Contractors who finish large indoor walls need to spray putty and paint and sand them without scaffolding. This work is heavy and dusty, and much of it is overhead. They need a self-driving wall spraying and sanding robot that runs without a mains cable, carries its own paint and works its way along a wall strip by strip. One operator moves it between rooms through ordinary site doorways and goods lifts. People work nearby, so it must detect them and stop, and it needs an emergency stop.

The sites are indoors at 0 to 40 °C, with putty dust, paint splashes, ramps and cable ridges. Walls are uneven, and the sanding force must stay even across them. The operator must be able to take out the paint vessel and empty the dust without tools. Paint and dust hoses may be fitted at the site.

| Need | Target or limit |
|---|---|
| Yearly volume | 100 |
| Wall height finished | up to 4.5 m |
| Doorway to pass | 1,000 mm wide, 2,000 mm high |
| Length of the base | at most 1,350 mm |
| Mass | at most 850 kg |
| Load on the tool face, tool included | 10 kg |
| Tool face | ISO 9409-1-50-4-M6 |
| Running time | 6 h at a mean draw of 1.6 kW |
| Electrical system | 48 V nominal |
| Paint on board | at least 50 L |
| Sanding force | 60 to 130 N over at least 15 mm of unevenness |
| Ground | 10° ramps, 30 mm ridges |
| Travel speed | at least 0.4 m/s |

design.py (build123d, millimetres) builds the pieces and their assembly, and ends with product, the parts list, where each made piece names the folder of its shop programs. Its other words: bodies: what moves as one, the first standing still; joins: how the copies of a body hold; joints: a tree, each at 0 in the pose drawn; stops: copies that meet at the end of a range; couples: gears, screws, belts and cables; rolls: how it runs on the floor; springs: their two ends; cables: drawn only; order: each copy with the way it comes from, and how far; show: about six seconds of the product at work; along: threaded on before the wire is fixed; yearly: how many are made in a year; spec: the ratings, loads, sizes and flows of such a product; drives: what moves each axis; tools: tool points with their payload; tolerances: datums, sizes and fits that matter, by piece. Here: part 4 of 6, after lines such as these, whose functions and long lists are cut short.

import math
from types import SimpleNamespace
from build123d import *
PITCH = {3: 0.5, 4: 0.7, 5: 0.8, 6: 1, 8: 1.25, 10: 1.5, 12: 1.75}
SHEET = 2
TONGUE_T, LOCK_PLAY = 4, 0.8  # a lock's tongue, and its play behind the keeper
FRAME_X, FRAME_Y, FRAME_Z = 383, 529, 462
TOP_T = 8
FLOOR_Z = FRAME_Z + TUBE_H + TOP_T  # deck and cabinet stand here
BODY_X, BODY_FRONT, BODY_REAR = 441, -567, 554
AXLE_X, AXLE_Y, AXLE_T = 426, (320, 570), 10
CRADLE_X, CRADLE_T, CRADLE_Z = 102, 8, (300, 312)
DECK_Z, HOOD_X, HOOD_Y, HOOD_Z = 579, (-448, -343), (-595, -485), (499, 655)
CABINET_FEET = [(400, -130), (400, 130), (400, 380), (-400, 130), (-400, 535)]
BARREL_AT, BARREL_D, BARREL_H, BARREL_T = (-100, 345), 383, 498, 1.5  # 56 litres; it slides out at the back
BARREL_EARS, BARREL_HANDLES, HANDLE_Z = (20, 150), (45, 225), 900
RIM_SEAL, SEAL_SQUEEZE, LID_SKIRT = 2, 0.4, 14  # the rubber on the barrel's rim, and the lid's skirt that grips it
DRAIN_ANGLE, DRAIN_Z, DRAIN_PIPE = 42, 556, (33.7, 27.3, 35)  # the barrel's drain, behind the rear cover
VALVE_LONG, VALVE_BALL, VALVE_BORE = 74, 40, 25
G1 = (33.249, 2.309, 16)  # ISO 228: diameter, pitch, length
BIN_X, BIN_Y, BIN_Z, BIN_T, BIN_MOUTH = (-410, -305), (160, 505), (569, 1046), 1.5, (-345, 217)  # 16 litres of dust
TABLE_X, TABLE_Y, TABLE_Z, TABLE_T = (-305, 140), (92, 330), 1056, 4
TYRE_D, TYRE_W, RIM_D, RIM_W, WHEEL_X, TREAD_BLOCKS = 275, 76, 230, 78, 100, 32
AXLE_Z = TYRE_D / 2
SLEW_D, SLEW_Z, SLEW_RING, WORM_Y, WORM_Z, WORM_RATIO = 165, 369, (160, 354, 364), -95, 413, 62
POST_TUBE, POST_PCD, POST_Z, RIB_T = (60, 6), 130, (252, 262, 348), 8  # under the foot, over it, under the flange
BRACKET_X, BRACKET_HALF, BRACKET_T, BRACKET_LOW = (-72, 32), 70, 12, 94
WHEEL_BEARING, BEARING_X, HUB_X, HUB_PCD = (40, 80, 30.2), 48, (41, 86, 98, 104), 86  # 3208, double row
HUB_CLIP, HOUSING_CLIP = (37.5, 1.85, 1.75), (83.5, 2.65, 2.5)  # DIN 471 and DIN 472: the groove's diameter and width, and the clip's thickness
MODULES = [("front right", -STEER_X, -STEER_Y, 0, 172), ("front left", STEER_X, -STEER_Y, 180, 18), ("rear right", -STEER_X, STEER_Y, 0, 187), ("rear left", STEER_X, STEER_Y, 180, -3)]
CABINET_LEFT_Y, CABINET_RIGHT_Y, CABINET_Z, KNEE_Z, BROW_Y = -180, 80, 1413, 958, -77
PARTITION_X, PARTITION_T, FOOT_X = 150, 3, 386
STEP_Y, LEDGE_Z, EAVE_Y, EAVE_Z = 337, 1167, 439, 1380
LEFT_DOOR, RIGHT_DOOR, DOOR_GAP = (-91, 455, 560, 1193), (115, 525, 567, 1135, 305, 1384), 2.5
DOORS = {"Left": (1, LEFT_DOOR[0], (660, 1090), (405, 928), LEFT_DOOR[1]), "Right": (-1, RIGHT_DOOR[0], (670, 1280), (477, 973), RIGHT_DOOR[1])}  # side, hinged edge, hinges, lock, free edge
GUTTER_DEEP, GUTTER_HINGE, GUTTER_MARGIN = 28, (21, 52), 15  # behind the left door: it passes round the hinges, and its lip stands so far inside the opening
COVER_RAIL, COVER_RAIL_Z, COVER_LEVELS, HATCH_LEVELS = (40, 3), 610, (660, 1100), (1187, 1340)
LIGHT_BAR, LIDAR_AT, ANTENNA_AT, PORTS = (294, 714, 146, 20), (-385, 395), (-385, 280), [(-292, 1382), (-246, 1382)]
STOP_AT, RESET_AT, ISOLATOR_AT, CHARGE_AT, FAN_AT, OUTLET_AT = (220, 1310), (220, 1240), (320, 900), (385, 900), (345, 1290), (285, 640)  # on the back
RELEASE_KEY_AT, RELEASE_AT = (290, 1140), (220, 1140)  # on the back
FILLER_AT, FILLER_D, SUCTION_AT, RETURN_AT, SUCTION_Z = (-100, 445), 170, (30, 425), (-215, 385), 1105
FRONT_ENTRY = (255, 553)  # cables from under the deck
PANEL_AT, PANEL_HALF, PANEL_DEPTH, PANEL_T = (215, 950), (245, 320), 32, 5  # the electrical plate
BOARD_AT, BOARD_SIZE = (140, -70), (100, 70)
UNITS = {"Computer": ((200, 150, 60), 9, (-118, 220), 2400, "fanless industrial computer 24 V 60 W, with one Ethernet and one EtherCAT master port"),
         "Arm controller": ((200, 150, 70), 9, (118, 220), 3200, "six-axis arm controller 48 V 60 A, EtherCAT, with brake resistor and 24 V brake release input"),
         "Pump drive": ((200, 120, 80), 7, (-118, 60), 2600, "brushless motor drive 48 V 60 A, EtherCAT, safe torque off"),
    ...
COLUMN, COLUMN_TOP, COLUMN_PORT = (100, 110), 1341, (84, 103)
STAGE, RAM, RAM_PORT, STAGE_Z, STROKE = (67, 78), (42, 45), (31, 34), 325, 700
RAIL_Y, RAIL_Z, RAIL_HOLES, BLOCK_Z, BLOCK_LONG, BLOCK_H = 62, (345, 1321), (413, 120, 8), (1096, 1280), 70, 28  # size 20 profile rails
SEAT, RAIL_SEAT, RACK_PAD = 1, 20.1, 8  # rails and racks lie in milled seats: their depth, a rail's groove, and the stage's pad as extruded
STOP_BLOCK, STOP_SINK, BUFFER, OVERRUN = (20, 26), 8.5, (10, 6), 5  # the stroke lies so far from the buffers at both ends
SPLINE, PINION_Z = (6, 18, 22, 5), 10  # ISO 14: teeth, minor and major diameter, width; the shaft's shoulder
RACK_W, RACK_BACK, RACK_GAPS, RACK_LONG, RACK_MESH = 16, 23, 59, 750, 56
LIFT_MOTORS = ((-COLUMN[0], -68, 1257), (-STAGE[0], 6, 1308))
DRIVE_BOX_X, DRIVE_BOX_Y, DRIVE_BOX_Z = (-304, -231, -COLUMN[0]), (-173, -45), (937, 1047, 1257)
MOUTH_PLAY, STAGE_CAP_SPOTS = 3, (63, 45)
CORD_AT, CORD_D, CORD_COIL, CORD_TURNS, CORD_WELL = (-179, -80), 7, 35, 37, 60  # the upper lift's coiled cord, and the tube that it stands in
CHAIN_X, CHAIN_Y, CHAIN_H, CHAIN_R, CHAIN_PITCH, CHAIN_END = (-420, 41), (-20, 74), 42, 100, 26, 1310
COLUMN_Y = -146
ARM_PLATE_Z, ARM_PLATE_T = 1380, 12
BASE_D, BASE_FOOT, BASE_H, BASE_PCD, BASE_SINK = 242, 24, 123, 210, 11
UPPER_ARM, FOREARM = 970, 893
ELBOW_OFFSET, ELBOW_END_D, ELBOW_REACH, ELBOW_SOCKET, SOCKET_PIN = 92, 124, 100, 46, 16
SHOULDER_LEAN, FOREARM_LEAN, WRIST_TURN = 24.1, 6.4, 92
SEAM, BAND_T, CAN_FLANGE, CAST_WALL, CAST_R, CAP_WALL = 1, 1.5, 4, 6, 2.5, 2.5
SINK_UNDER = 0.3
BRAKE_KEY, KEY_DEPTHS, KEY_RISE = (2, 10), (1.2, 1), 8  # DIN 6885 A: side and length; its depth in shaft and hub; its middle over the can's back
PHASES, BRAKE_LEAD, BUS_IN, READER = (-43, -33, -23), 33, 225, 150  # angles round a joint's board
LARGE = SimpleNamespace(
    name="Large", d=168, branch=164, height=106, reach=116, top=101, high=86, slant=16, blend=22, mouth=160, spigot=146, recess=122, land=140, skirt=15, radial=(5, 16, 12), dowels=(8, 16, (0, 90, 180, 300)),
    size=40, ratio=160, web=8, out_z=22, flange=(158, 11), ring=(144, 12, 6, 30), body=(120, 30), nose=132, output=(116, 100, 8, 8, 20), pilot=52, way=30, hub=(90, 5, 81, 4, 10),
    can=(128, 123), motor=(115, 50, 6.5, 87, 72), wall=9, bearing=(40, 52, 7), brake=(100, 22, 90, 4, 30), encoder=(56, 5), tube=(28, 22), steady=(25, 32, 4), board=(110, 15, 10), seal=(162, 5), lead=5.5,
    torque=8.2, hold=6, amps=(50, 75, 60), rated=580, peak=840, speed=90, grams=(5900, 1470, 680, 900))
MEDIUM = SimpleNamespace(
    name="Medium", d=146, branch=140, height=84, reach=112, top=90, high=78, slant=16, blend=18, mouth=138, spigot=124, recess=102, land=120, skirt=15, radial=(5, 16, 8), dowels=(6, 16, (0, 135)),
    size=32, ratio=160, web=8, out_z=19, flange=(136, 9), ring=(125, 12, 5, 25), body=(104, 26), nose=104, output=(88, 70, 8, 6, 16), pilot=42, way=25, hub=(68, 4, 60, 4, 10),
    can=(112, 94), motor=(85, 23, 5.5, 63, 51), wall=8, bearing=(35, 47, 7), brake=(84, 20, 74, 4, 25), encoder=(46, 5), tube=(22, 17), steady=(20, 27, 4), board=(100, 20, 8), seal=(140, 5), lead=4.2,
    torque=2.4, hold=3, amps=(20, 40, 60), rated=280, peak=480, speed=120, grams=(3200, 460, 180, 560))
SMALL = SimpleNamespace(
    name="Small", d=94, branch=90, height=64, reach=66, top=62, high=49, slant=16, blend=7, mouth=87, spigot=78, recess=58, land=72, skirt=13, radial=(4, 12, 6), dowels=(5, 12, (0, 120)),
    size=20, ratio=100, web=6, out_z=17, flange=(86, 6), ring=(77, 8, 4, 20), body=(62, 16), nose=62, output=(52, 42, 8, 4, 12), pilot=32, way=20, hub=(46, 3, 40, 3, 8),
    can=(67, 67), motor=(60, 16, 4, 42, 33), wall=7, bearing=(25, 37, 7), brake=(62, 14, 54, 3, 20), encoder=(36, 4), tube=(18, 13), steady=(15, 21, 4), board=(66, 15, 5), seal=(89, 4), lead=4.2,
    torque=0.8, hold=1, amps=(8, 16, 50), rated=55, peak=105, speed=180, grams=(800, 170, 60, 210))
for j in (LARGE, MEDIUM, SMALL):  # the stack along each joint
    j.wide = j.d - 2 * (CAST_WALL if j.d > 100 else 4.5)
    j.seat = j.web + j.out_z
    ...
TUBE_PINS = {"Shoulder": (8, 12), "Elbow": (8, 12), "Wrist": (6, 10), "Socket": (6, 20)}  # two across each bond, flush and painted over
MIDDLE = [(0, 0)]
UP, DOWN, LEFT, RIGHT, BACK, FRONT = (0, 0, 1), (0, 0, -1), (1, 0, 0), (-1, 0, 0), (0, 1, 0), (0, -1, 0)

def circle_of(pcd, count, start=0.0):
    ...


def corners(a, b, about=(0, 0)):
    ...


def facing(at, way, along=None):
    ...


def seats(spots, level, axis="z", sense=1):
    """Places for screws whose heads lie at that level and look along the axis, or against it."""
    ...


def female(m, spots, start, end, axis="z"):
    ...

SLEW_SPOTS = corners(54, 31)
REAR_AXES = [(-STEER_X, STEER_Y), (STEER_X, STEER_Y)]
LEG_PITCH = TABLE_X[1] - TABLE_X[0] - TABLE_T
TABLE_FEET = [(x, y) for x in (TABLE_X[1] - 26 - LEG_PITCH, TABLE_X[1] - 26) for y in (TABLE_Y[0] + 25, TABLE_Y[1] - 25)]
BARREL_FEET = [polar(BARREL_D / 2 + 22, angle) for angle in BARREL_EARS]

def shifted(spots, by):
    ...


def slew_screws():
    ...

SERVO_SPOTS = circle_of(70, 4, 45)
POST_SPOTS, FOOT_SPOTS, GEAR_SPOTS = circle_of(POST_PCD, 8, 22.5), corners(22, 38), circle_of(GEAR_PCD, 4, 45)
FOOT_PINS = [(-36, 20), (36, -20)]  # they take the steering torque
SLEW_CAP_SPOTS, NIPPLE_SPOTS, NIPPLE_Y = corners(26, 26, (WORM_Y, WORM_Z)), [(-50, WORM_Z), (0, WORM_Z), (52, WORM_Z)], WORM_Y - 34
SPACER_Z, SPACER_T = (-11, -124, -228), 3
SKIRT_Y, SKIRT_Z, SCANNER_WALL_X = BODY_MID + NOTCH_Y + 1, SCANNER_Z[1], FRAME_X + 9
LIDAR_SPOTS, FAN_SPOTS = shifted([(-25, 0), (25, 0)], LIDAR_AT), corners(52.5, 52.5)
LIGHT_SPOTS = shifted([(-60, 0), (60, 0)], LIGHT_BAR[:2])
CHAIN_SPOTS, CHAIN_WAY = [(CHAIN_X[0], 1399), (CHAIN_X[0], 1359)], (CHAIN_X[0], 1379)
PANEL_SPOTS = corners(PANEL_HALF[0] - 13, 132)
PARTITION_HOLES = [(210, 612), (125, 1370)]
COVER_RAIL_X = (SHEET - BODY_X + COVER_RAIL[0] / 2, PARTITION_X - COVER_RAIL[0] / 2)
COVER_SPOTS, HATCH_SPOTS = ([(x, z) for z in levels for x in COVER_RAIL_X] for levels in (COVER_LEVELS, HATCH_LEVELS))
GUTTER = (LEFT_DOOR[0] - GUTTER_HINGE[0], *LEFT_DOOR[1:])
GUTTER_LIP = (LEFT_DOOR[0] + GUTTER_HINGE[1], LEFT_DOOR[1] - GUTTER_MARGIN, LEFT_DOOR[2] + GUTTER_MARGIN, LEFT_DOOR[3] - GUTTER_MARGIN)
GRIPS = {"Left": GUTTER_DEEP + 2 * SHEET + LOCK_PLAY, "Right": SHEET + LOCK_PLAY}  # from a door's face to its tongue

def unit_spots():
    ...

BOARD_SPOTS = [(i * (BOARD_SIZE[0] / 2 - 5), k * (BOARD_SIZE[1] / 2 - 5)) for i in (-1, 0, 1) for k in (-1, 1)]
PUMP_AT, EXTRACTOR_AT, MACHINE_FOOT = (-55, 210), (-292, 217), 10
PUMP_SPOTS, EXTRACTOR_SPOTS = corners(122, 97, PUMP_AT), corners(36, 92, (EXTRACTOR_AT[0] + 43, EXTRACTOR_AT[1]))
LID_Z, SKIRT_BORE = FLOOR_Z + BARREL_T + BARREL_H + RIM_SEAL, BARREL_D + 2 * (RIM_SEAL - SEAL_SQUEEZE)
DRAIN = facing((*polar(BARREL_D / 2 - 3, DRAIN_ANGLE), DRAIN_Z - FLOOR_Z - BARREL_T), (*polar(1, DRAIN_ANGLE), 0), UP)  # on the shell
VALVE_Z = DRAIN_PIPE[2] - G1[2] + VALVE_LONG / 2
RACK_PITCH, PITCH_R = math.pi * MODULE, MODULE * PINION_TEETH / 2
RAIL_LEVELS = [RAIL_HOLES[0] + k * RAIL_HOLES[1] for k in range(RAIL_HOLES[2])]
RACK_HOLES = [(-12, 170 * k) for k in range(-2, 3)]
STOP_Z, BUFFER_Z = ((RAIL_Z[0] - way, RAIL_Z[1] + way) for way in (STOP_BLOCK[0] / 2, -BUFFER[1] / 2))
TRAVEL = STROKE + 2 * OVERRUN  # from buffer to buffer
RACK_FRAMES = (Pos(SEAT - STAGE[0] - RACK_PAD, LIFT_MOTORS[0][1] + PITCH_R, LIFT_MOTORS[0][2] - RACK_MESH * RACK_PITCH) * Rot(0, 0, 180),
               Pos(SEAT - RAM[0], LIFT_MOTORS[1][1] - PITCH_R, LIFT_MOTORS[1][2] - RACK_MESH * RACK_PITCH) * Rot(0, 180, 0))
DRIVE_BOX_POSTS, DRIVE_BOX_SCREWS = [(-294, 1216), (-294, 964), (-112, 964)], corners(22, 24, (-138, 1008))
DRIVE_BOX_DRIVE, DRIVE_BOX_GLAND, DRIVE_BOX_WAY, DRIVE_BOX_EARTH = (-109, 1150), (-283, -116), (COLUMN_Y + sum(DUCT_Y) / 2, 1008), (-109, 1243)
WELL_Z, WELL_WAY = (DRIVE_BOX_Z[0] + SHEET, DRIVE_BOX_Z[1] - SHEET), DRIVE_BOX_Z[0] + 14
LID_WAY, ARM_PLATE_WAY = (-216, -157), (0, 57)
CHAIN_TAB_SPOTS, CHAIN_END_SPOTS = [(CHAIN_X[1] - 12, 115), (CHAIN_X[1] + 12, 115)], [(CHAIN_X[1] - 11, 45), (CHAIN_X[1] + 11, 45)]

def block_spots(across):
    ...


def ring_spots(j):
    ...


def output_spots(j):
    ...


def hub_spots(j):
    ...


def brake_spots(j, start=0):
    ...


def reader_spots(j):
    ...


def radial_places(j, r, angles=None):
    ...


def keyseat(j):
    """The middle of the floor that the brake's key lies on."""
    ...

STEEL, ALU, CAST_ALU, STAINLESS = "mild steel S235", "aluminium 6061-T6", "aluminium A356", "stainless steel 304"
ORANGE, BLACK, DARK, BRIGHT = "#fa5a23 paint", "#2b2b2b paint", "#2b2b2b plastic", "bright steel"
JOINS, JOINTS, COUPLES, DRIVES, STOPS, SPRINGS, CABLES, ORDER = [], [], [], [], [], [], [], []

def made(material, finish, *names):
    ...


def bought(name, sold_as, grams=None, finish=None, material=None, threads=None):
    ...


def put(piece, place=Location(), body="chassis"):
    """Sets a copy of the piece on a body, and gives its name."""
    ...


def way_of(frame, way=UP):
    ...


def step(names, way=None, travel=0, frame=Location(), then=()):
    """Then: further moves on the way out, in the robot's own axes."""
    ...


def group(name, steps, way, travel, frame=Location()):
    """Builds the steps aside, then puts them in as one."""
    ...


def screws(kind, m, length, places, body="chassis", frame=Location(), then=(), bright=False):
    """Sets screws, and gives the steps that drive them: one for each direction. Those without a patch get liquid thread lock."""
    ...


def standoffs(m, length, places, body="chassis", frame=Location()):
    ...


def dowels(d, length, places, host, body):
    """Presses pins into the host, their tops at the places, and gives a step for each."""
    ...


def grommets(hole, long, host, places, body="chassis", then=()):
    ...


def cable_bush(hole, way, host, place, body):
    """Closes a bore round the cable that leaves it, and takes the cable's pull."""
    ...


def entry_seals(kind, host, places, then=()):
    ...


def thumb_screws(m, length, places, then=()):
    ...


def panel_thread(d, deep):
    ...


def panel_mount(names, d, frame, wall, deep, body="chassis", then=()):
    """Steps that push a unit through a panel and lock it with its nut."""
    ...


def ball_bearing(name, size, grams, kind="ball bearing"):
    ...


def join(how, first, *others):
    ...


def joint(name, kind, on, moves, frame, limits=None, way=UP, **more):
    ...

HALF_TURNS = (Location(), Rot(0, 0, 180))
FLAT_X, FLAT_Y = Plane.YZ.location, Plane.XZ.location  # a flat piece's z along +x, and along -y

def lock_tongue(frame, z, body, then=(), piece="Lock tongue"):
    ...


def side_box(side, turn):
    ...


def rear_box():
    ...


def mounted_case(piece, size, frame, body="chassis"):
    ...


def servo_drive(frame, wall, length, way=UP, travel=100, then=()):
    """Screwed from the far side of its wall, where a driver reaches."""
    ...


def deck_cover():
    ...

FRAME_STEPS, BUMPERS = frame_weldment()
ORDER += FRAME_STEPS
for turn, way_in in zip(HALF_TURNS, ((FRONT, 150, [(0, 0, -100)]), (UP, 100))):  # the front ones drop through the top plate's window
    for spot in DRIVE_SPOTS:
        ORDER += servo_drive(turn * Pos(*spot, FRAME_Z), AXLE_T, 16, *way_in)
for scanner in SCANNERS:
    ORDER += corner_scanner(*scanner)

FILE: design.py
made(STEEL, BLACK, "Post flange", "Post tube", "Post rib", "Post foot", "Bracket top", "Bracket face", "Bracket gusset")
made(ALU, BLACK, "Bearing housing")
made("steel C45", "zinc steel", "Hub")
made(ALU, "#d8d0c8 aluminium", "Rim", "Hub cap")
SLEW, STEERING, TRACTION = ("worm slewing drive gearbox, 3 inch, 62 to 1, sealed, self-locking", "servo gearmotor 60 mm, 400 W 48 V, 1.27 N m, planetary 4 to 1, absolute encoder",
                            "servo gearmotor 135 N m, 80 mm, 750 W 48 V, planetary 64 to 1, holding brake, encoder")
bought("Slew drive housing", SLEW, 6500, BLACK, "ductile iron", female(10, SLEW_SPOTS, FRAME_Z - AXLE_T, FRAME_Z - AXLE_T - 13) + female(5, shifted(SERVO_SPOTS, (WORM_Y, WORM_Z)), 76, 64, "x")
       + female(6, SLEW_CAP_SPOTS, -81, -66, "x") + female(6, NIPPLE_SPOTS, NIPPLE_Y, NIPPLE_Y + 8, "y"))
bought("Grease nipple", "cone-head lubricating nipple M6, straight", 3.1, BRIGHT, "steel", [{"male": True, "d": 6, "pitch": PITCH[6], "from": [0, 0, 0], "to": [0, 0, -5.5]}])
bought("Slew drive ring", SLEW, 5000, BRIGHT, "alloy steel", female(8, POST_SPOTS, *SLEW_RING[1:]))
bought("Slew drive worm", SLEW, 900, "grey steel", "alloy steel")
bought("Steering gearmotor", STEERING, 2670, BLACK, "aluminium")
bought("Steering spacer", STEERING, 10, "aluminium", "aluminium")
bought("Steering shaft", STEERING, 75, BRIGHT, "steel")
bought("Wheel gearmotor", TRACTION, 6800, BLACK, "aluminium")
bought("Wheel shaft", TRACTION, 240, BRIGHT, "steel")
bought("Tyre", "solid rubber tyre 275 x 76, for bonding on a rim of 230", 1500, "#333333 plastic", "rubber NR")
bought("Circlip", "external circlip DIN 471, 40 x 1.75", 6, "blackened steel", "spring steel")
bought("Housing circlip", "internal circlip DIN 472, 80 x 2.5", 22, "blackened steel", "spring steel")
ball_bearing("Wheel bearing", WHEEL_BEARING, 570, "double-row angular contact ball bearing 3208,")
WHEELS = []


def steering(angle):
    """The steering joints' values that turn all wheels so far from straight ahead, their motors toward the middle."""
    return {f"{corner} steering": (180 if x < 0 else 0) - heading + math.copysign(angle, x * y) for corner, x, y, _, heading in MODULES}


def wheel_module(corner, x, y, worm_turn, heading):
    """Gives the steps that build a module on the bench and bolt it under its axle plate."""
    steer, wheel, spin = f"{corner} steering", f"{corner} wheel", f"{corner} worm"
    fixed, leg = Pos(x, y) * Rot(0, 0, worm_turn), Pos(x, y) * Rot(0, 0, heading)
    worm_frame, axle = fixed * facing((76, WORM_Y, WORM_Z), RIGHT, UP), leg * facing((0, 0, AXLE_Z), LEFT, UP)
    housing, ring, worm = put("Slew drive housing", fixed), put("Slew drive ring", leg, steer), put("Slew drive worm", worm_frame, spin)
    servo = [put("Steering gearmotor", worm_frame), put("Steering shaft", worm_frame, spin)]
    spacers = [put("Steering spacer", worm_frame * Pos(0, 0, z)) for z in SPACER_Z]
    flange, tube, foot = put("Post flange", leg * Pos(0, 0, POST_Z[2]), steer), put("Post tube", leg, steer), put("Post foot", leg * Pos(0, 0, POST_Z[0]), steer)
    ribs = [put("Post rib", leg * Rot(0, 0, angle) * Pos(0, RIB_T / 2, POST_Z[1]) * FLAT_Y, steer) for angle in range(0, 360, 90)]
    top, face = put("Bracket top", leg * Pos(0, 0, POST_Z[0] - BRACKET_T), steer), put("Bracket face", leg * Pos(BRACKET_X[1], 0, AXLE_Z) * FLAT_X, steer)
    gussets = [put("Bracket gusset", leg * Pos(0, at) * FLAT_Y, steer) for at in (BRACKET_HALF, RIB_T - BRACKET_HALF)]
    drive = axle * Rot(0, 0, 0 if x < 0 else 90)
    motor = [put("Wheel gearmotor", drive, steer), put("Wheel shaft", drive, wheel)]
    seat, hub, rim = put("Bearing housing", axle, steer), put("Hub", drive, wheel), put("Rim", drive, wheel)
    races = [put(f"Wheel bearing {ring_} ring", axle * Pos(0, 0, BEARING_X), body) for ring_, body in (("inner", wheel), ("outer", steer))]
    keeper = put("Housing circlip", axle * Pos(0, 0, BEARING_X + WHEEL_BEARING[2] + 0.05), steer)
    clip, cap = put("Circlip", axle * Pos(0, 0, BEARING_X - HUB_CLIP[2] - 0.05), wheel), put("Hub cap", axle * Pos(0, 0, HUB_X[2] + 8), wheel)
    tyre = put("Tyre", axle * Pos(0, 0, WHEEL_X), wheel)
    join("weld", tube, flange, foot, *ribs)
    join("weld", flange, *ribs)
    join("weld", top, face, *gussets)
    join("weld", face, *gussets)
    join("press", seat, races[1])
    join("press", hub, races[0])
    join("snap", keeper, seat)
    join("snap", clip, hub)
    join("press", rim, cap)
    join("glue", rim, tyre)
    straight = steering(0)[steer]
    joint(steer, "hinge", "chassis", steer, leg * Pos(0, 0, SLEW_Z), (straight - 100, straight + 100))
    joint(spin, "hinge", "chassis", spin, worm_frame)
    joint(wheel, "hinge", steer, wheel, axle * Pos(0, 0, WHEEL_X), way=UP if x > 0 else DOWN)
    COUPLES.append({"follows": spin, "drive": steer, "ratio": WORM_RATIO, "between": [worm, ring], "unit": True})
    DRIVES.append({"joint": steer, "by": servo, "rated": 130, "peak": 390, "speed": 60, "brake": True})
    DRIVES.append({"joint": wheel, "by": motor, "rated": 130, "peak": 300, "speed": 215, "brake": True})
    WHEELS.append([wheel, tyre])
    post_steps = [step(tube), step(flange, UP, 10), step(ribs, DOWN, 90), step(foot, DOWN, 10)]
    bracket = [step(top), step(face, DOWN, 20), step(gussets, DOWN, 20), *dowels(6, 16, [leg * place for place in seats(FOOT_PINS, POST_Z[0] + 8)], top, steer),
               grommets(30, 10, top, [leg * facing((0, 0, POST_Z[0] - BRACKET_T), DOWN)], steer)]
    bearing = [step(seat), step(races, UP, 45, axle), step(keeper, UP, 20, axle), step(hub, UP, 50, axle), step(clip, DOWN, 20, axle)]
    steps = [step([housing, ring, worm]), *screws("Cap", 6, 12, seats(SLEW_CAP_SPOTS, -81, "x", -1), frame=fixed, bright=True),
             step([put("Grease nipple", fixed * place) for place in seats(NIPPLE_SPOTS, NIPPLE_Y, "y", -1)], FRONT, 10, fixed),
             step(servo + spacers, DOWN, 40, worm_frame), *screws("Cap", 5, 16, seats(SERVO_SPOTS, -8, sense=-1), frame=worm_frame),
             *group(f"{corner} post", post_steps, DOWN, 20), *screws("Cap", 8, 16, seats(POST_SPOTS, POST_Z[2], sense=-1), steer, leg),
             *group(f"{corner} bracket", bracket, DOWN, 20), *screws("Cap", 8, 20, seats(FOOT_SPOTS, POST_Z[0] - BRACKET_T, sense=-1), steer, leg),
             *group(f"{corner} hub", bearing, UP, 20, axle), step(motor, DOWN, 60, axle), *screws("Cap", 6, 35, seats(GEAR_SPOTS, BRACKET_X[1] - 12, sense=-1), steer, axle),
             *group(f"{corner} wheel", [step(rim), step(tyre, UP, 80, axle), step(cap, UP, 40, axle)], UP, 50, axle), *screws("Cap", 6, 20, seats(circle_of(HUB_PCD, 6), HUB_X[2] + 9), wheel, drive)]
    return [*group(f"{corner} module", steps, DOWN, 140), *screws("Cap", 10, 20, seats(SLEW_SPOTS, FRAME_Z), frame=fixed)]


def floor_plugs(hole, spots):
    piece = f"Floor plug {hole}"
    bought(piece, f"flush rubber blanking plug for a {hole} mm hole, {TOP_T} long", round(hole * hole / 130), "black rubber", "rubber EPDM")
    names = [put(piece, place) for place in seats(spots, FLOOR_Z)]
    join("press", "Top plate-1", *names)
    return step(names, UP, 12)


ORDER += [*side_box("left", HALF_TURNS[0]), *side_box("right", HALF_TURNS[1]), *rear_box()]
for module in MODULES:
    ORDER += wheel_module(*module)
ORDER += [floor_plugs(22, slew_screws()), floor_plugs(40, REAR_AXES)]

made(STEEL, ORANGE, "Left side", "Right side", "Partition", "Left front", "Left back", "Right front", "Right back", "Left door", "Right door", "Door stiffener", "Door stop", "Plate post",
     "Eave", "Pump hatch", "Cover rail", "Gutter floor", "Gutter wall", "Gutter lip", "Scanner wall")
made(STEEL, BLACK, "Pump table", "Table leg", "Table brace", "Column cap", "Stage cap", "Chain tab", "Drive box back", "Drive box cover", "Drive box wall", "Drive box lid", "Drive box post", "Cord well")
made(STEEL, "zinc steel", "Stop block")
made("aluminium 5052-H32", "aluminium", "Bin wall", "Bin floor", "Bin top", "Bin handle")
made("foam", "#2b2b2b plastic", "Bin seal")  # closed-cell EPDM, self-adhesive
made(ALU, "aluminium", "Electrical plate")
made(STAINLESS, BRIGHT, "Carriage shim", "Barrel shell", "Barrel bottom", "Barrel lid", "Lid skirt", "Filler neck")
made("aluminium 6063-T6", BLACK, "Column", "Stage", "Ram")
made(ALU, BLACK, "Arm plate")
made("alloy steel 42CrMo4", "blackened steel", "Rack")
made("case-hardening steel 16MnCr5", "blackened steel", "Pinion")
made("FR4", "green", "Stop board")
HINGE, HANDLE, LIDAR = "weld-on concealed cabinet hinge with a pull-out pin, 105 degrees", "flat lever handle lock 108 x 32, quarter turn with detent", "16-line lidar 24 V 8 W"
RAIL, LIFT = "profile rail and carriage 20, low, 976 long, 10.3 kN, with scrapers and oil reservoirs", "right-angle servo gearmotor 75 N m, 60 mm, 400 W 48 V, planetary 70 to 1, splined shaft, holding brake, absolute encoder"
bought("Hidden hinge fixed", HINGE, 40, "grey steel", STEEL)
bought("Hidden hinge leaf", HINGE, 55, "grey steel", STEEL)
bought("Handle plate", HANDLE, 90, DARK, "zinc", female(4, [(0, -35), (0, -75)], 0, 6))
for name, grip in (("Long handle lever", GRIPS["Left"]), ("Handle lever", GRIPS["Right"])):
    bought(name, HANDLE, round(43 + 0.75 * grip), DARK, "zinc", female(5, MIDDLE, -grip - TONGUE_T, 6 - grip))
bought("Ramped tongue", "cam for a quarter-turn lock, square 8, 60 long, with a 15 degree lead-in", 40, "zinc steel", "steel")
bought("Door seal", "two-part polyurethane gasket foam, poured in place as a bead of 14 x 8", 60, "#2b2b2b plastic", "foam")
bought("Clinch nut", "CLINCH M6")
bought("Filter nut", "CLINCH M4")
bought("Light bar", "green LED status light bar 24 V 3 W", 30, "#10d810 plastic", "PC", female(4, [(-60, 0), (60, 0)], 0, 5.5))
bought("Lidar base", LIDAR, 480, "aluminium", "aluminium", female(5, [(-25, 0), (25, 0)], 0, 9))
bought("Lidar window", LIDAR, 230, "#2a9ec4 plastic", "PC")
bought("Lidar cap", LIDAR, 120, "aluminium", "aluminium")
bought("Antenna", "flat wireless puck antenna 90", 110, DARK, "ASA", panel_thread(16, 12))
bought("Dust port", "bulkhead hose coupling M32, bore 26", 120, "blackened steel", "steel", panel_thread(32, 12))
bought("Paint port", "high-pressure bulkhead coupling M32, bore 10, 25 MPa", 270, "blackened steel", STAINLESS, panel_thread(32, 12))
bought("Stop button", "emergency stop button 22 mm, 40 mm head, twist release, 2 NC", 56, "red plastic", "PA6", panel_thread(22, 13))
bought("Reset button", "push button 22 mm, flush, 1 NO", 30, "blue plastic", "PA6", panel_thread(22, 13))
bought("Release key", "key selector switch 22 mm, coded, off and nine positions", 70, DARK, "PA6", panel_thread(22, 13))
bought("Release button", "hold-to-run push button 22 mm, flush, 2 NO", 30, "yellow plastic", "PA6", panel_thread(22, 13))
bought("Isolator", "battery isolator switch 250 A 60 V", 260, "red plastic", "PA6", panel_thread(22, 14))
bought("Charge socket", "touch-proof charging socket 60 V 60 A, two poles and pilot contact", 140, DARK, "PA6", panel_thread(40, 14))
bought("Charge cap", "push-on rubber cap 46", 20, "black rubber", "rubber EPDM")
bought("Vent plug", "pressure equalising vent plug M16", 25, "nickel", "brass", panel_thread(16, 10))
bought("Fan", "fan 120 x 25, 24 V 5 W", 160, DARK, "PBT", female(4, FAN_SPOTS, 0, 10))
bought("Fan filter", "fan filter cassette 120 with snap-on front and G3 mat", 50, DARK, "ABS")
bought("Filler cap", "push-on rubber cap 170, vented", 160, "black rubber", "rubber EPDM")
VALVE, G1_THREAD = "ball valve G1, stainless steel, PTFE seats, butterfly handle", {"d": G1[0], "pitch": G1[1]}
bought("Drain pipe", "weld nipple G1 x 35, stainless steel", 80, BRIGHT, STAINLESS, [{"male": True, **G1_THREAD, "from": [0, 0, DRAIN_PIPE[2] - 20], "to": [0, 0, DRAIN_PIPE[2]]}])
bought("Rim seal", "rubber U-channel seal for 1.5 mm sheet, joined to a ring of 383", 55, "black rubber", "rubber EPDM")
bought("Barrel handle", "weld-on bow handle 10 x 100, stainless steel", 90, BRIGHT, STAINLESS)
bought("Suction tube", "suction tube 33 x 26 with bend and quick hose coupling, stainless steel", 1650, BRIGHT, STAINLESS)
bought("Drain valve", VALVE, 380, BRIGHT, STAINLESS, [{"male": False, **G1_THREAD, "from": [0, 0, side * VALVE_LONG / 2], "to": [0, 0, side * (VALVE_LONG / 2 - G1[2])]} for side in (-1, 1)])
bought("Drain valve ball", VALVE, 170, BLACK, STAINLESS)
bought("Pump", "airless piston pump 48 V 2.2 kW, 20 MPa, with filter, pressure sensor, relief valve and a prime valve that opens without power", 46500, "grey paint", "cast iron", female(6, PUMP_SPOTS, 0, MACHINE_FOOT))
bought("Dust extractor", "dust extractor 48 V 1 kW with self-cleaning filter, hopper, dump flap and level sensor", 6000, "dark grey plastic", "PP")
bought("Lift rail", RAIL, 2010, BRIGHT, "bearing steel")
bought("Rail carriage", RAIL, 240, "grey steel", "bearing steel", female(5, corners(16, 16), BLOCK_H, BLOCK_H - 9, "y"))
bought("Lift buffer", "self-adhesive polyurethane buffer 20 x 10 x 6", 2, "black rubber", "rubber")
bought("Lift gearmotor", LIFT, 4100, BLACK, "aluminium")
bought("Lift gear ring", LIFT, 110, BRIGHT, "steel")
bought("Lift shaft", LIFT, 85, BRIGHT, "steel")
CHAIN = "cable chain 42 x 94, pitch 26, with end brackets"
bought("Cable chain", CHAIN, 1700, DARK, "PA6-GF30")
bought("Cable chain riser", CHAIN, 800, DARK, "PA6-GF30", female(6, CHAIN_END_SPOTS, ARM_PLATE_Z - 4, ARM_PLATE_Z - 14))
for name, (*_, grams, sold_as) in UNITS.items():
    bought(name, sold_as, grams, "grey paint", "aluminium")
PANEL = Pos(PARTITION_X + PARTITION_T + PANEL_DEPTH, *PANEL_AT) * FLAT_X
LIFT_AXIS, DRAIN_AXIS = Pos(0, COLUMN_Y), Pos(*BARREL_AT, FLOOR_Z + BARREL_T) * DRAIN
LIFT_DRIVE = facing((DRIVE_BOX_X[1] - SHEET, *DRIVE_BOX_DRIVE), RIGHT, DOWN)


def dust_bin():
    """A drawer behind the right door, under the extractor's hopper."""
    body, (z0, z1) = "dust bin", BIN_Z
    floor, top = put("Bin floor", Pos(0, 0, z0), body), put("Bin top", Pos(0, 0, z1 - BIN_T), body)
    walls = [put("Bin wall", place, body) for place in (Location(), Pos(sum(BIN_X), sum(BIN_Y)) * Rot(0, 0, 180))]
    handle, seal = put("Bin handle", Pos(BIN_X[0], 280, 900), body), put("Bin seal", Pos(*BIN_MOUTH, z1), body)
    join("weld", walls[0], walls[1], floor, top, handle)
    join("weld", walls[1], floor, top)
    join("glue", seal, top)
    joint(body, "slide", "chassis", body, Pos(*BIN_MOUTH, z0), (0, 180), RIGHT, after={"right door lock": 90, "right door": 95}, comes_out=True)
    STOPS.append({"joint": body, "at": 0, "between": [walls[1], "Table leg-2"]})
    return group(body, [step(floor), step(walls[0], UP, 10), step(walls[1], LEFT, 120), step(top, UP, 10), step(handle, RIGHT, 10), step(seal, UP, 10)], RIGHT, 180)


def drain_valve():
    frame = DRAIN_AXIS * Pos(0, 0, VALVE_Z)
    valve = [put("Drain valve", frame), put("Drain valve ball", frame, "drain")]
    joint("drain", "hinge", "chassis", "drain", frame, (0, 90), LEFT, holds_by=valve)
    return step(valve, UP, 30, frame)


def pump_table():
    table, legs = put("Pump table"), [put("Table leg", Pos(x, 0)) for x in (0, -LEG_PITCH)]
    brace, nuts = put("Table brace", Pos(0, TABLE_Y[0] + TABLE_T) * FLAT_Y), [put("Clinch nut", place) for place in seats(EXTRACTOR_SPOTS, TABLE_Z - TABLE_T, sense=-1)]
    join("press", table, *nuts)
    join("weld", table, *legs)
    join("weld", brace, table, *legs)
    steps = [step(table), step(nuts, DOWN, 10), step(legs[0], LEFT, 50), step(legs[1], RIGHT, 50), step(brace, FRONT, 20), step(put("Dust extractor", Pos(0, 0, TABLE_Z)), UP, 30),
             *(s for x, y in EXTRACTOR_SPOTS for s in screws("Button", 6, 20, seats([(x, y)], TABLE_Z + MACHINE_FOOT), then=((0, math.copysign(150, y - EXTRACTOR_AT[1]), 0),)))]
    return [*group("pump table", steps, UP, 100), *screws("Button", 6, 10, seats(TABLE_FEET, FLOOR_Z + TABLE_T)), *dust_bin()]


def pump_and_barrel():
    """Both go in from behind, as they come out for service. The lid pulls off once the barrel is out from under the table."""
    barrel, pump = Pos(*BARREL_AT), put("Pump", Pos(0, 0, TABLE_Z))
    bottom, shell, lid = put("Barrel bottom", barrel * Pos(0, 0, FLOOR_Z)), put("Barrel shell", barrel * Pos(0, 0, FLOOR_Z + BARREL_T)), put("Barrel lid", barrel * Pos(0, 0, LID_Z))
    seal, skirt = put("Rim seal", barrel * Pos(0, 0, LID_Z - RIM_SEAL)), put("Lid skirt", barrel * Pos(0, 0, LID_Z - LID_SKIRT))
    neck, pipe, tube = put("Filler neck", Pos(*FILLER_AT, LID_Z + BARREL_T)), put("Drain pipe", DRAIN_AXIS), put("Suction tube", Pos(*SUCTION_AT))
    places = [barrel * Pos(0, 0, HANDLE_Z) * Rot(0, 0, angle) for angle in BARREL_HANDLES]
    handles = [put("Barrel handle", place) for place in places]
    grommet = grommets(36, 4, lid, seats([SUCTION_AT], LID_Z + BARREL_T))
    join("weld", shell, bottom, pipe, *handles)
    join("weld", lid, skirt, neck)
    join("glue", seal, shell)
    join("press", seal, skirt)
    join("press", tube, *grommet["put"])
    top = [step(lid), step(skirt, DOWN, 10), step(neck, UP, 10), grommet, grommets(16, 4, lid, seats([RETURN_AT], LID_Z + BARREL_T))]
    vessel = [step(bottom), step(shell, UP, 10), step(pipe, UP, 10, DRAIN_AXIS), *(step(name, LEFT, 10, place) for name, place in zip(handles, places)), drain_valve(),
              step(seal, UP, 15), *group("barrel lid", top, UP, 20), step(tube, UP, 660)]
    return [step(pump, BACK, 480), *screws("Button", 6, 12, seats(PUMP_SPOTS, TABLE_Z - TABLE_T, sense=-1), then=((0, 0, -100), (0, 500, 0))),
            *group("barrel", vessel, BACK, 480), thumb_screws(6, 10, seats(shifted(BARREL_FEET, BARREL_AT), FLOOR_Z + BARREL_T), ((0, 0, 80), (-10, 250, 0)))]


def rear_covers():
    cover, hatch, cap = put("Right back"), put("Pump hatch", Pos(0, STEP_Y + SHEET) * FLAT_Y), put("Filler cap", Pos(*FILLER_AT, LEDGE_Z + 15))
    nuts = [put("Clinch nut", place) for place in seats(HATCH_SPOTS[:2], STEP_Y - SHEET, "y", -1)]
    join("press", cover, *nuts)
    join("press", cap, "Filler neck-1")
    return [{"group": "rear cover", "steps": [step(cover), step(nuts, FRONT, 10), grommets(FILLER_D + 4, 4, cover, seats([FILLER_AT], LEDGE_Z))]}, step("@rear cover", UP, 25, then=((0, 260, 0),)),
            thumb_screws(6, 10, seats(COVER_SPOTS, BODY_REAR, "y")), step(hatch, BACK, 8, then=((-620, 0, 0),)), thumb_screws(6, 10, seats(HATCH_SPOTS, STEP_Y + SHEET, "y"), ((0, 0, 15), (0, 240, 0))), step(cap, UP, 20)]


def gutter(panel, leaf, door):
    """The left door's seal, and the frame that it shuts on. Gives the frame's steps, and the two copies that meet."""
    inside, floor_x = BODY_X - SHEET, BODY_X - SHEET - GUTTER_DEEP
    seal, floor = put("Door seal", Pos(inside, 0) * FLAT_X, door), put("Gutter floor", Pos(floor_x - SHEET, 0) * FLAT_X)
    walls, lips = ([put(piece, Pos(floor_x, 0) * FLAT_X * turn) for turn in (Location(), Pos(y0 + y1, z0 + z1) * Rot(0, 0, 180))] for piece, (y0, y1, z0, z1) in (("Gutter wall", GUTTER), ("Gutter lip", GUTTER_LIP)))
    join("glue", seal, leaf)
    join("weld", floor, *walls, *lips)
    join("weld", panel, *walls)
    return group("gutter", [step(floor), *(step(name, LEFT, 30) for name in lips + walls)], RIGHT, 70), [seal, lips[1]]


def cabinet_door(side, panel):
    """Gives the steps that weld the door in, and those that fit its lock."""
    way, edge, levels, (y, z), free = DOORS[side]
    door, latch, out, inside = f"{side.lower()} door", f"{side.lower()} door lock", (way, 0, 0), way * (BODY_X - SHEET)
    leaf = put(f"{side} door", Pos(min(inside, way * BODY_X), 0) * FLAT_X, door)
    pins = [facing((way * (BODY_X - 8), edge + DOOR_GAP + 8, level), (0, 0, -way), BACK) for level in levels]
    hinges = [[put("Hidden hinge fixed", pin), put("Hidden hinge leaf", pin, door)] for pin in pins]
    rib = put("Door stiffener", facing((inside, y - 110, 850), (0, 0, way), BACK), door)
    if side == "Left":
        frame, shut = gutter(panel, leaf, door)
        bead = [{"put": shut[:1], "in_place": "poured"}]  # foamed onto the door after coating, while it is off its hinge pins
    else:
        stop = put("Door stop", facing((inside, free - 12, z - 170), (0, 0, way), BACK))
        frame, shut, bead = [step(stop, (-way, 0, 0), 40)], [leaf, stop], []
        join("weld", panel, stop)
    lock = facing((way * BODY_X, y, z), out, (0, way, 0))
    lever, tongue = ("Long handle lever", "Ramped tongue") if side == "Left" else ("Handle lever", "Lock tongue")
    handle = [put("Handle plate", lock, door), put(lever, lock, latch)]
    within = ((-70 * way, 0, 0), (0, 0, -500))
    join("weld", panel, *(pair[0] for pair in hinges))
    join("weld", leaf, rib, *(pair[1] for pair in hinges))
    joint(latch, "hinge", door, latch, lock, (0, 90), (0, 0, way), holds_by=handle)
    joint(door, "hinge", "chassis", door, pins[0], (0, 105), after={latch: 90}, holds_by="hand")
    STOPS.extend([{"joint": door, "at": 0, "between": shut}, {"joint": door, "at": 105, "between": [leaf, hinges[0][0]]}])
    return ([step(panel), step(leaf, out, 10), step(rib, (-way, 0, 0), 20), *(step(pair, (-way, 0, 0), 30) for pair in hinges), *frame],
            [*bead, step(handle, out, GRIPS[side] + 15), *screws("Button", 4, 6, seats([(0, -35), (0, -75)], -SHEET, sense=-1), door, lock, within), *lock_tongue(lock * Rot(0, 0, 90 - 90 * way), -GRIPS[side], latch, within, tongue)])

def cabinet():
    """The electrical bay's walls stand on a bead of sealant, and its fan keeps it above the room's pressure."""
    left, right, wall = put("Left side"), put("Right side"), put("Partition", Pos(PARTITION_X, 0) * FLAT_X)
    fronts, backs = [put("Left front"), put("Right front")], [put("Left back", Pos(0, BODY_REAR) * FLAT_Y), put("Eave")]
    rails, screen = [put("Cover rail", Pos(x, 0)) for x in COVER_RAIL_X], put("Scanner wall", Pos(0, SKIRT_Y + SHEET) * FLAT_Y)
    cover_nuts = [put("Clinch nut", place) for place in seats(COVER_SPOTS, BODY_REAR - SHEET - COVER_RAIL[1], "y", -1) + seats(HATCH_SPOTS[2:], STEP_Y - SHEET, "y", -1)]
    filter_nuts = [put("Filter nut", place) for place in seats(shifted(FAN_SPOTS, OUTLET_AT), BODY_REAR - SHEET, "y", -1)]
    for host, own in ((rails[0], cover_nuts[0:4:2]), (rails[1], cover_nuts[1:4:2]), (backs[1], cover_nuts[4:]), (backs[0], filter_nuts)):
        join("press", host, *own)
    doors = [cabinet_door("Left", left), cabinet_door("Right", right)]
    nuts = [put("Clinch nut", Pos(*spot, FLOOR_Z + SHEET)) for spot in CABINET_FEET]
    chain_nuts = [put("Clinch nut", place) for place in seats(CHAIN_SPOTS, CABINET_RIGHT_Y + SHEET, "y")]
    join("press", fronts[1], *chain_nuts)
    posts, filler = [put("Plate post", place) for place in seats(shifted(PANEL_SPOTS, PANEL_AT), PARTITION_X + PARTITION_T + PANEL_DEPTH - PANEL_T, "x", -1)], put("Deck filler", Pos(0, 0, DECK_Z - SHEET))
    join("weld", wall, *fronts, *backs, *posts, filler, rails[1])
    join("weld", right, rails[0])
    join("weld", left, screen)
    join("weld", fronts[1], filler)
    for side, front, back, own in zip((left, right), fronts, backs, (nuts[:3], nuts[3:])):
        join("weld", side, front, back)
        join("weld", front, back)
        join("press", side, *own)
    steps = [step(wall), step(posts, LEFT, 20), step(fronts[0], LEFT, 20), step(backs[0], BACK, 20), step(fronts[1], RIGHT, 20), step(filler, RIGHT, 20, then=((0, -300, 0),)), step(chain_nuts, BACK, 10), step(backs[1], RIGHT, 560),
             step(rails[1], RIGHT, 20), step(filter_nuts + cover_nuts[1:4:2] + cover_nuts[4:], FRONT, 10), *group("left side", [*doors[0][0], step(nuts[:3], UP, 10), step(screen, RIGHT, 20)], LEFT, 70),
             *group("right side", [*doors[1][0], step(nuts[3:], UP, 10), step(rails[0], LEFT, 20), step(cover_nuts[0:4:2], FRONT, 10)], RIGHT, 70), *doors[0][1], *doors[1][1]]
    below = ((70, 0, 0), (0, 0, -900))
    steps += [entry_seals(kind, wall, [Pos(PARTITION_X + PARTITION_T, *spot) * FLAT_X], below) for kind, spot in zip(("Low", "High"), PARTITION_HOLES)]
    steps += [entry_seals("Front", fronts[0], [facing((FRONT_ENTRY[0], CABINET_LEFT_Y, FRONT_ENTRY[1]), FRONT, LEFT)]), grommets(20, 8, fronts[1], seats([CHAIN_WAY], CABINET_RIGHT_Y + SHEET, "y"), then=below)]
    rear = facing((0, BODY_REAR, 0), BACK, RIGHT)
    for piece, (x, z), d, deep in (("Stop button", STOP_AT, 22, 47), ("Reset button", RESET_AT, 22, 47), ("Release key", RELEASE_KEY_AT, 22, 47), ("Release button", RELEASE_AT, 22, 47),
                                   ("Isolator", ISOLATOR_AT, 22, 45), ("Charge socket", CHARGE_AT, 40, 30)):
        steps += panel_mount(put(piece, rear * Pos(-x, z)), d, rear * Pos(-x, z), SHEET, deep)
    for piece, (x, z) in zip(("Dust port", "Paint port"), PORTS):
        port = facing((x, CABINET_RIGHT_Y, z), FRONT, LEFT)
        steps += panel_mount(put(piece, port), 32, port, SHEET, 12)
    fan, roof = facing((FAN_AT[0], BODY_REAR - SHEET, FAN_AT[1]), FRONT, LEFT), Pos(0, 0, CABINET_Z)
    steps += [*panel_mount(put("Antenna", roof * Pos(*ANTENNA_AT)), 16, roof * Pos(*ANTENNA_AT), SHEET, 12, then=((40, 0, 0), (0, 0, -900))), step(put("Fan", fan), FRONT, 70, then=((-40, 0, 0), (0, 0, -900))),
              step([put("Fan filter", rear * Pos(-x, z)) for x, z in (FAN_AT, OUTLET_AT)], BACK, 20), *screws("Button", 4, 20, seats(FAN_SPOTS, -SHEET - 10, sense=-1), frame=fan),
              *screws("Button", 4, 16, seats(shifted(FAN_SPOTS, OUTLET_AT), BODY_REAR + 10, "y")),
              step([put(f"Lidar {part}", roof * Pos(*LIDAR_AT)) for part in ("base", "window", "cap")], UP, 20), *screws("Button", 5, 8, seats(LIDAR_SPOTS, CABINET_Z - SHEET, sense=-1), then=((0, 0, -60), (0, 200, 0))),
              step(put("Light bar", facing((LIGHT_BAR[0], CABINET_LEFT_Y, LIGHT_BAR[1]), FRONT, LEFT)), FRONT, 20), *screws("Button", 4, 6, seats(LIGHT_SPOTS, CABINET_LEFT_Y + SHEET, "y"))]
    electrics, board = [step(put("Electrical plate", PANEL))], PANEL * Pos(*BOARD_AT)
    for name, size, at in unit_spots():
        electrics += mounted_case(name, size, PANEL * Pos(*at))
    electrics += [*standoffs(3, 15, seats(BOARD_SPOTS, 0), frame=board), step(put("Stop board", board * Pos(0, 0, 15)), LEFT, 20), *screws("Button", 3, 6, seats(BOARD_SPOTS, 16.6), frame=board)]
    steps += [*group("electrical plate", electrics, DOWN, 760), *screws("Button", 6, 12, seats(PANEL_SPOTS, 0), frame=PANEL, then=((150, 0, 0), (0, 0, -900)))]
    cover = put("Charge cap", rear * Pos(-CHARGE_AT[0], CHARGE_AT[1]))
    join("press", cover, "Charge socket-1")
    return [*group("cabinet", steps, UP, 950), *(s for x, y in CABINET_FEET for s in screws("Button", 6, 16, seats([(x, y)], FLOOR_Z - TOP_T, sense=-1), then=((math.copysign(80, x), 0, 0),))), step(cover, BACK, 25)]


def lift_stage(name, on, moves, tube, motor, rack_frame, rails):
    """One stage of the telescope. Gives the steps that dress the moving tube, and those that fit its gearmotor."""
    spin, frame = f"{name} pinion", LIFT_AXIS * facing(motor, LEFT, DOWN)
    rack, steps = put("Rack", LIFT_AXIS * rack_frame, moves), [step(tube)]
    for face in rails:
        blocks = [put("Rail carriage", face * Pos(0, 0, z), on) for z in BLOCK_Z]
        steps += [step(put("Lift rail", face, moves), BACK, 20, face), *screws("Cap", 5, 16, seats([(0, z) for z in RAIL_LEVELS], 7, "y"), moves, face), *(step(block_, UP, 300) for block_ in blocks)]
        shims = [put("Carriage shim", face * facing((0, BLOCK_H, z), BACK, LEFT), on) for z in BLOCK_Z]
        stops = [put("Stop block", face * facing((0, 0, z), BACK, LEFT), moves) for z in STOP_Z]
        buffers = [put("Lift buffer", face * facing((0, 0, z), BACK, LEFT), moves) for z in BUFFER_Z]
        for pair in zip(shims + buffers, blocks + stops):
            join("glue", *pair)
        STOPS.extend([{"joint": name, "at": TRAVEL, "between": [buffers[0], blocks[0]]}, {"joint": name, "at": 0, "between": [buffers[1], blocks[1]]}])
        # The stops' screws are tightened to 10 N m only, about 6 kN, which the 7 mm wall bears.
        steps += [step(shims, BACK, 10, face), step(stops, BACK, 30, face), *screws("Cap", 8, 25, seats([(0, z) for z in STOP_Z], STOP_BLOCK[1] - STOP_SINK, "y"), moves, face), step(buffers, BACK, 20, face)]
    steps += [step(rack, RIGHT, 20), *screws("Cap", 5, 20, seats(RACK_HOLES, RACK_W - 5.5, "x"), moves, LIFT_AXIS * rack_frame)]
    unit = [put("Lift gearmotor", frame, on), put("Lift shaft", frame, spin), put("Lift gear ring", frame, on)]
    pinion = put("Pinion", frame * Pos(0, 0, PINION_Z), spin)
    join("glue", pinion, unit[1])
    joint(name, "slide", on, moves, LIFT_AXIS * Pos(0, 0, BLOCK_Z[1]), (0, TRAVEL))
    joint(spin, "hinge", on, spin, frame)
    COUPLES.append({"follows": spin, "drive": name, "ratio": math.copysign(math.degrees(1 / PITCH_R), rack_frame.position.Y - motor[1]), "between": [pinion, rack]})
    DRIVES.append({"joint": name, "by": unit[:2], "rated": 3000, "peak": 6000, "speed": 50, "brake": True})
    return steps, [*group(f"{name} gearmotor", [step(unit), step(pinion, LEFT, 20)], RIGHT, 40), *screws("Cap", 5, 16, seats(SERVO_SPOTS, -8, sense=-1), on, frame, [(-140, 0, 0)])]


def drive_box():
    back, wall, lid, well = put("Drive box back", Pos(0, DRIVE_BOX_Y[1]) * FLAT_Y), put("Drive box wall"), put("Drive box lid"), put("Cord well", Pos(*CORD_AT))
    posts = [put("Drive box post", facing((x, DRIVE_BOX_Y[0] + SHEET, z), BACK)) for x, z in DRIVE_BOX_POSTS]
    plug, earth = facing((*DRIVE_BOX_GLAND, DRIVE_BOX_Z[0]), DOWN), put("Clinch nut", *seats([DRIVE_BOX_EARTH], DRIVE_BOX_X[0] + SHEET, "x"))  # for the cables' shields
    join("weld", back, wall, lid, *posts)
    join("weld", well, wall, lid)
    join("press", wall, earth)
    steps = [step(wall), step(earth, LEFT, 10), step(back, BACK, 20), step(posts, FRONT, 130), step(well, UP, 20), step(lid, FRONT, 130), grommets(CORD_WELL - 4, 2, lid, seats([CORD_AT], DRIVE_BOX_Z[1])),
             grommets(14, 4, lid, seats([LID_WAY], DRIVE_BOX_Z[1])), cable_bush(12, CORD_D, well, facing((CORD_AT[0] - CORD_WELL / 2, CORD_AT[1], WELL_WAY), RIGHT), "chassis"),
             *panel_mount(put("Vent plug", plug), 16, plug, SHEET, 10), *screws("Button", 6, 8, seats([DRIVE_BOX_EARTH], DRIVE_BOX_X[0], "x", -1), bright=True), *servo_drive(LIFT_DRIVE, SHEET, 10, BACK, 130)]
    return [*group("drive box", steps, DOWN, 330), *screws("Button", 5, 8, seats(DRIVE_BOX_SCREWS, DRIVE_BOX_X[2] - SHEET, "x", -1)),
            grommets(20, 8, wall, seats([DRIVE_BOX_WAY], DRIVE_BOX_X[2] - SHEET, "x", -1), then=((0, -80, 0),)), grommets(20, 8, "Column-1", seats([(DRIVE_BOX_WAY[0], FLOOR_Z + 25)], -COLUMN[0], "x", -1)),
            step(put("Drive box cover", Pos(0, DRIVE_BOX_Y[0] + SHEET) * FLAT_Y), DOWN, 330), *screws("Button", 6, 10, seats(DRIVE_BOX_POSTS, DRIVE_BOX_Y[0], "y", -1), bright=True)]


def mouth_cap(piece, spots, body):
    frame = LIFT_AXIS * Pos(0, 0, COLUMN_TOP)
    return [step(put(piece, frame, body), UP, 50), *screws("Button", 4, 10, seats(corners(*spots), SHEET), body, frame)]


def lift():
    column, stage, ram = put("Column", LIFT_AXIS), put("Stage", LIFT_AXIS, "stage"), put("Ram", LIFT_AXIS, "ram")
    stage_rails = [LIFT_AXIS * turn * Pos(STAGE[0] - SEAT, -RAIL_Y) * Rot(0, 0, -90) for turn in HALF_TURNS]
    ram_rails = [LIFT_AXIS * turn * Pos(0, RAM[1] - SEAT) for turn in HALF_TURNS]
    lower = lift_stage("lower lift", "chassis", "stage", stage, LIFT_MOTORS[0], RACK_FRAMES[0], stage_rails)
    upper = lift_stage("upper lift", "stage", "ram", ram, LIFT_MOTORS[1], RACK_FRAMES[1], ram_rails)
    inner = [*lower[0], *group("ram", upper[0], UP, 1030), *(s for side in (-1, 1) for s in screws("Cap", 5, 12, seats(block_spots(0), side * STAGE[1], "y", side), "stage", LIFT_AXIS)),
             *upper[1], *mouth_cap("Stage cap", STAGE_CAP_SPOTS, "stage")]
    whole = [step(column), *group("stage", inner, UP, 1030), *(s for side in (-1, 1) for s in screws("Countersunk", 5, 12, seats(block_spots(-side * RAIL_Y), side * (COLUMN[0] - 0.1), "x", side), frame=LIFT_AXIS)),
             *lower[1], *mouth_cap("Column cap", COLUMN_PORT, "chassis"), *drive_box()]
    return [*group("lift", whole, UP, 1120), *screws("Cap", 8, 30, seats(corners(*COLUMN_PORT), CRADLE_Z[0], sense=-1), frame=LIFT_AXIS)]


def cable_chain():
    return [step([put("Cable chain"), put("Cable chain riser", body="ram")], FRONT, 200, then=((0, 0, 900),)), *screws("Button", 6, 20, seats(CHAIN_SPOTS, CHAIN_Y[1] - 6, "y", -1), then=((0, -120, 0),))]


def arm_plate():
    plate = [step(put("Arm plate", LIFT_AXIS * Pos(0, 0, ARM_PLATE_Z), "ram")), step(put("Chain tab", LIFT_AXIS * Pos(0, 0, ARM_PLATE_Z - 4), "ram"), DOWN, 10),
             *screws("Button", 6, 12, seats(CHAIN_TAB_SPOTS, ARM_PLATE_Z - 4, sense=-1), "ram", LIFT_AXIS), grommets(20, 8, "Arm plate-1", [LIFT_AXIS * Pos(*ARM_PLATE_WAY, ARM_PLATE_Z + ARM_PLATE_T)], "ram")]
    return [*group("arm plate", plate, UP, 50), *screws("Cap", 10, 35, seats(corners(*RAM_PORT), ARM_PLATE_Z + ARM_PLATE_T), "ram", LIFT_AXIS), *screws("Button", 6, 12, seats(CHAIN_END_SPOTS, ARM_PLATE_Z), "ram")]


ORDER += [*pump_table(), *cabinet(), *pump_and_barrel(), *rear_covers(), *deck_cover(), *(step(name, way, 20) for name, way in zip(BUMPERS, ((1, -1, 0), (-1, 1, 0)))), *cable_chain(), *lift(), *arm_plate()]

# A joint's rated and peak torque are the average and repeated peak limits of its reducer, of the slim high-torque series; the motors give the rated one at 73 % efficiency or less.
# Motor windings, the 60 x 16 stack, the thin brakes, encoder rings, narrow seals and bands are ordered to size.
for j in (LARGE, MEDIUM, SMALL):
    n, gear = j.name, f"strain wave reducer, hollow unit {j.size}, {j.ratio} to 1, high torque, with crossed roller output bearing, bore {j.way}"
    motor = f"frameless torque motor {j.motor[0]} x {j.motor[1]}, bore {j.motor[4]}, {j.torque} N m, 48 V, {round(j.speed * j.ratio / 6, -2):.0f} rpm winding"
    brake, encoder = f"spring-applied hollow brake {j.hold} N m, 24 V, bore {j.bearing[0]} with keyway", f"double absolute magnetic encoder {j.encoder[0]}, 19 bit"
    made(CAST_ALU, ORANGE, f"{n} joint housing")
    made("PA12", ORANGE, f"{n} joint cap")
    made("foam", "#d04818 plastic", f"{n} cap gasket")  # closed-cell EPDM, self-adhesive
    made(ALU, "aluminium", f"{n} motor can", f"{n} cable tube")
    made("aluminium 7075-T6", "aluminium", f"{n} output flange", f"{n} rotor shaft")
    bought(f"{n} reducer housing", gear, round(0.70 * j.grams[0]), "grey steel", "alloy steel")
    bought(f"{n} reducer output", gear, round(0.22 * j.grams[0]), BRIGHT, "bearing steel", female(j.output[3], output_spots(j), j.web, j.output[4] + 1.5))
    bought(f"{n} wave generator", gear, round(0.08 * j.grams[0]), BRIGHT, "alloy steel", female(j.hub[3], hub_spots(j), j.input, j.input - 7.1))
    bought(f"{n} stator", motor, j.grams[1], "copper", "laminated silicon steel, copper")
    bought(f"{n} rotor", motor, j.grams[2], "nickel", "steel ring with neodymium magnets")
    bought(f"{n} brake body", brake, round(0.85 * j.grams[3]), "blackened steel", "steel", female(3, brake_spots(j, 60) + reader_spots(j), j.brake[1], j.brake[1] - 7))
    bought(f"{n} brake disc", brake, round(0.15 * j.grams[3]), "grey steel", "steel")
    bought(f"{n} motor encoder ring", f"magnetic encoder ring {j.encoder[0]}, bore {j.bearing[0]}", j.encoder[0] // 2, "dark grey plastic", "stainless steel")
    bought(f"{n} output encoder ring", f"magnetic encoder ring {j.encoder[0]}, bore {j.steady[0]}", j.encoder[0] * 3 // 4, "dark grey plastic", "stainless steel")
    bought(f"{n} encoder reader", encoder + ", reader", 6, "black plastic", "PBT")
    bought(f"{n} joint drive", "round servo driver board 48 V {} A, {} A peak, {} A through, EtherCAT, safe torque off, brake output with release input".format(*j.amps), j.board[0] - 30, "green", "FR4")
    bought(f"{n} lead guide", f"nylon bushing for a {j.guide} mm hole", 1, "white plastic", "PA6")
    bought(f"{n} lip seal", "shaft seal {} x {} x {}".format(j.land, *j.seal), j.land // 4, "black rubber", "rubber NBR")
    bought(f"{n} joint band", f"elastic joint band {j.branch} x {j.skirt} x {BAND_T}", j.branch // 14, "#fa5a23 plastic", "silicone")
    ball_bearing(f"{n} rotor bearing", j.bearing, j.bearing[0] * 0.85)
    ball_bearing(f"{n} tube bearing", j.steady, j.steady[0] * 0.28)
bought("Brake key", "parallel key DIN 6885 A, {0} x {0} x {1}".format(*BRAKE_KEY), 0.3, BRIGHT, "steel C45")
made(ALU, ORANGE, "Arm base", "Shoulder plug", "Elbow plug", "Wrist plug", "Upper arm tube", "Forearm tube")
made(CAST_ALU, ORANGE, "Elbow")
made(ALU, BLACK, "Tool flange")


def arm_joint(name, j, frame, out, case, output, sense, flange=None):
    """One joint: its housing at frame on the body case, and its flange at out on the body output; sense is the rotor's way for a positive move. Gives the steps that build it."""
    n, spin = j.name, f"{name} rotor"
    housing, can, gear = (put(f"{n} {piece}", frame, case) for piece in ("joint housing", "motor can", "reducer housing"))
    wave, shaft = put(f"{n} wave generator", frame, spin), put(f"{n} rotor shaft", frame, spin)
    stator, rotor = put(f"{n} stator", frame * Pos(0, 0, j.stack), case), put(f"{n} rotor", frame * Pos(0, 0, j.stack), spin)
    disc, tube = put(f"{n} reducer output", out, output), put(f"{n} cable tube", out, output)
    plate = put(flange or f"{n} output flange", out, output)
    seal = put(f"{n} lip seal", frame, case)
    races = [put(f"{n} rotor bearing {ring} ring", frame * Pos(0, 0, j.back - j.bearing[2] - 0.5), body) for ring, body in (("inner", spin), ("outer", case))]
    steady = [put(f"{n} tube bearing {ring} ring", out * Pos(0, 0, j.steady_z), body) for ring, body in (("inner", output), ("outer", spin))]
    brake = [put(f"{n} brake {part}", frame * Pos(0, 0, j.back), body) for part, body in (("body", case), ("disc", spin))]
    key = put("Brake key", frame * keyseat(j), spin)
    rings = [put(f"{n} motor encoder ring", frame * Pos(0, 0, j.rings[0]), spin), put(f"{n} output encoder ring", out * Pos(0, 0, j.rings[1]), output)]
    top = j.back + j.brake[1]
    reader, drive = put(f"{n} encoder reader", frame * Pos(0, 0, top) * Rot(0, 0, READER), case), put(f"{n} joint drive", frame * Pos(0, 0, j.board_z), case)
    guide = put(f"{n} lead guide", frame * Pos(0, 0, j.board_z), case)
    gasket, cap = put(f"{n} cap gasket", frame * j.cap_plane.location, case), put(f"{n} joint cap", frame, case)
    join("glue", stator, can)
    join("glue", shaft, rotor, steady[1])
    join("press", tube, plate, steady[0], rings[1])
    join("press", drive, guide)
    join("glue", gasket, housing)
    join("press", shaft, races[0], rings[0])
    join("press", seal, housing)
    join("glue", races[1], can)
    inner = [step([gear, disc, wave]), step(shaft, UP, 20, frame), *screws("Cap", j.hub[3], j.hub[4], seats(hub_spots(j), j.input + j.hub[1]), spin, frame),
             step(rotor, UP, 110, frame), *group(f"{name} stator and can", [step(can), step(stator, DOWN, 110, frame)], UP, 160, frame), step(races, UP, 50, frame)]
    steps = [step(housing), *group(f"{name} gear and motor", inner, DOWN, j.rings[1] + 10, frame),
             *screws("Cap", j.ring[2], j.ring[3], seats(ring_spots(j), j.seat - j.flange[1], sense=-1), case, frame), step(seal, DOWN, 20, frame),
             *group(f"{name} flange and tube", [step(plate), step(tube, UP, 20, frame)], DOWN, j.board_z + 10, frame),
             *screws("Cap", j.output[3], *((40, seats(output_spots(j), -28, sense=-1)) if flange else (j.output[4], seats(output_spots(j), 0, sense=-1))), output, out),
             step(key, LEFT, 5, frame, [way_of(frame, (0, 0, 110))]), step(brake, UP, 110, frame), *screws("Cap", j.brake[3], j.brake[4], seats(brake_spots(j), top), case, frame),
             step(rings[0], UP, 70, frame), step(steady, UP, 70, frame), step(rings[1], UP, 70, frame), step(reader, UP, 70, frame), *screws("Button", 3, 8, seats(reader_spots(j), top + 3), case, frame),
             *standoffs(3, j.board[1], seats(brake_spots(j, 60), top), case, frame), step(drive, UP, 50, frame), step(guide, UP, 50, frame), *standoffs(3, j.board[2], seats(brake_spots(j, 60), j.board_z + 1.6), case, frame),
             step(gasket, UP, 70, frame), step(cap, UP, 70, frame), *screws("Cap", 3, j.cap_screw, seats(brake_spots(j, 60), j.post_z + j.cap_screw - 4), case, frame)]
    joint(spin, "hinge", case, spin, frame * Pos(0, 0, j.stack))
    COUPLES.append({"follows": spin, "drive": name, "ratio": sense * j.ratio, "between": [wave, disc], "unit": True})
    DRIVES.append({"joint": name, "by": [stator, rotor], "rated": j.rated, "peak": j.peak, "speed": j.speed, "brake": True})
    return steps


def skirt_screws(j, frame, body, link, detours=()):
    """Detours: the number and the further moves of each screw that can't come straight in."""
    band, (d, long, angles), outside = put(f"{j.name} joint band", frame, body), j.dowels, j.branch / 2 - BAND_T - SINK_UNDER
    join("press", band, link)  # its own stretch holds it
    return [*dowels(d, long, [frame * place for place in radial_places(j, outside, angles)], link, body),
            *(s for k, place in enumerate(radial_places(j, outside)) for s in screws("Countersunk", *j.radial[:2], [place], body, frame, dict(detours).get(k, ()))),
            {"put": [band], "in_place": "opened"}]  # it waits on the link, and is drawn back over the screws


def tube_pins(kind, frame, outside, tube, body):
    """They hold a bonded tube if its adhesive lets go."""
    return dowels(*TUBE_PINS[kind], [frame * facing((0, side * (outside / 2 - SINK_UNDER), 0), (0, side, 0)) for side in (-1, 1)], tube, body)


J1 = Pos(0, COLUMN_Y, ARM_PLATE_Z + ARM_PLATE_T + BASE_H)
J2_OUT = J1 * LARGE.socket
J2 = J2_OUT * Rot(0, 0, -SHOULDER_LEAN)
J3 = J2 * Pos(UPPER_ARM, 0, LARGE.height - MEDIUM.height) * Rot(0, 0, 180)
J3_OUT = J3 * Rot(0, 0, SHOULDER_LEAN + FOREARM_LEAN)
J4 = J3_OUT * Pos(FOREARM, 0, SMALL.height - ELBOW_OFFSET) * Rot(0, 180, 0)
J4_OUT = J4 * Rot(0, 0, FOREARM_LEAN)
J5 = J4_OUT * SMALL.socket.inverse()
J5_OUT = J5 * Rot(0, 0, WRIST_TURN)
J6 = J5_OUT * SMALL.socket.inverse()
TOOL = J6 * Rot(180, 0, 0)
FOLD = 180 - SHOULDER_LEAN - FOREARM_LEAN
joint("J1", "hinge", "ram", "shoulder", J1, (-175, 175))
joint("J2", "hinge", "shoulder", "upper arm", J2, (180 - SHOULDER_LEAN - 175, 180 - SHOULDER_LEAN + 175), DOWN)
joint("J3", "hinge", "upper arm", "forearm", J3, (FOLD - 165, FOLD + 165))
joint("J4", "hinge", "forearm", "wrist 1", J4, (-175, 175))
joint("J5", "hinge", "wrist 1", "wrist 2", J5, (-175, 175))
joint("J6", "hinge", "wrist 2", "flange", TOOL, (-175, 175))
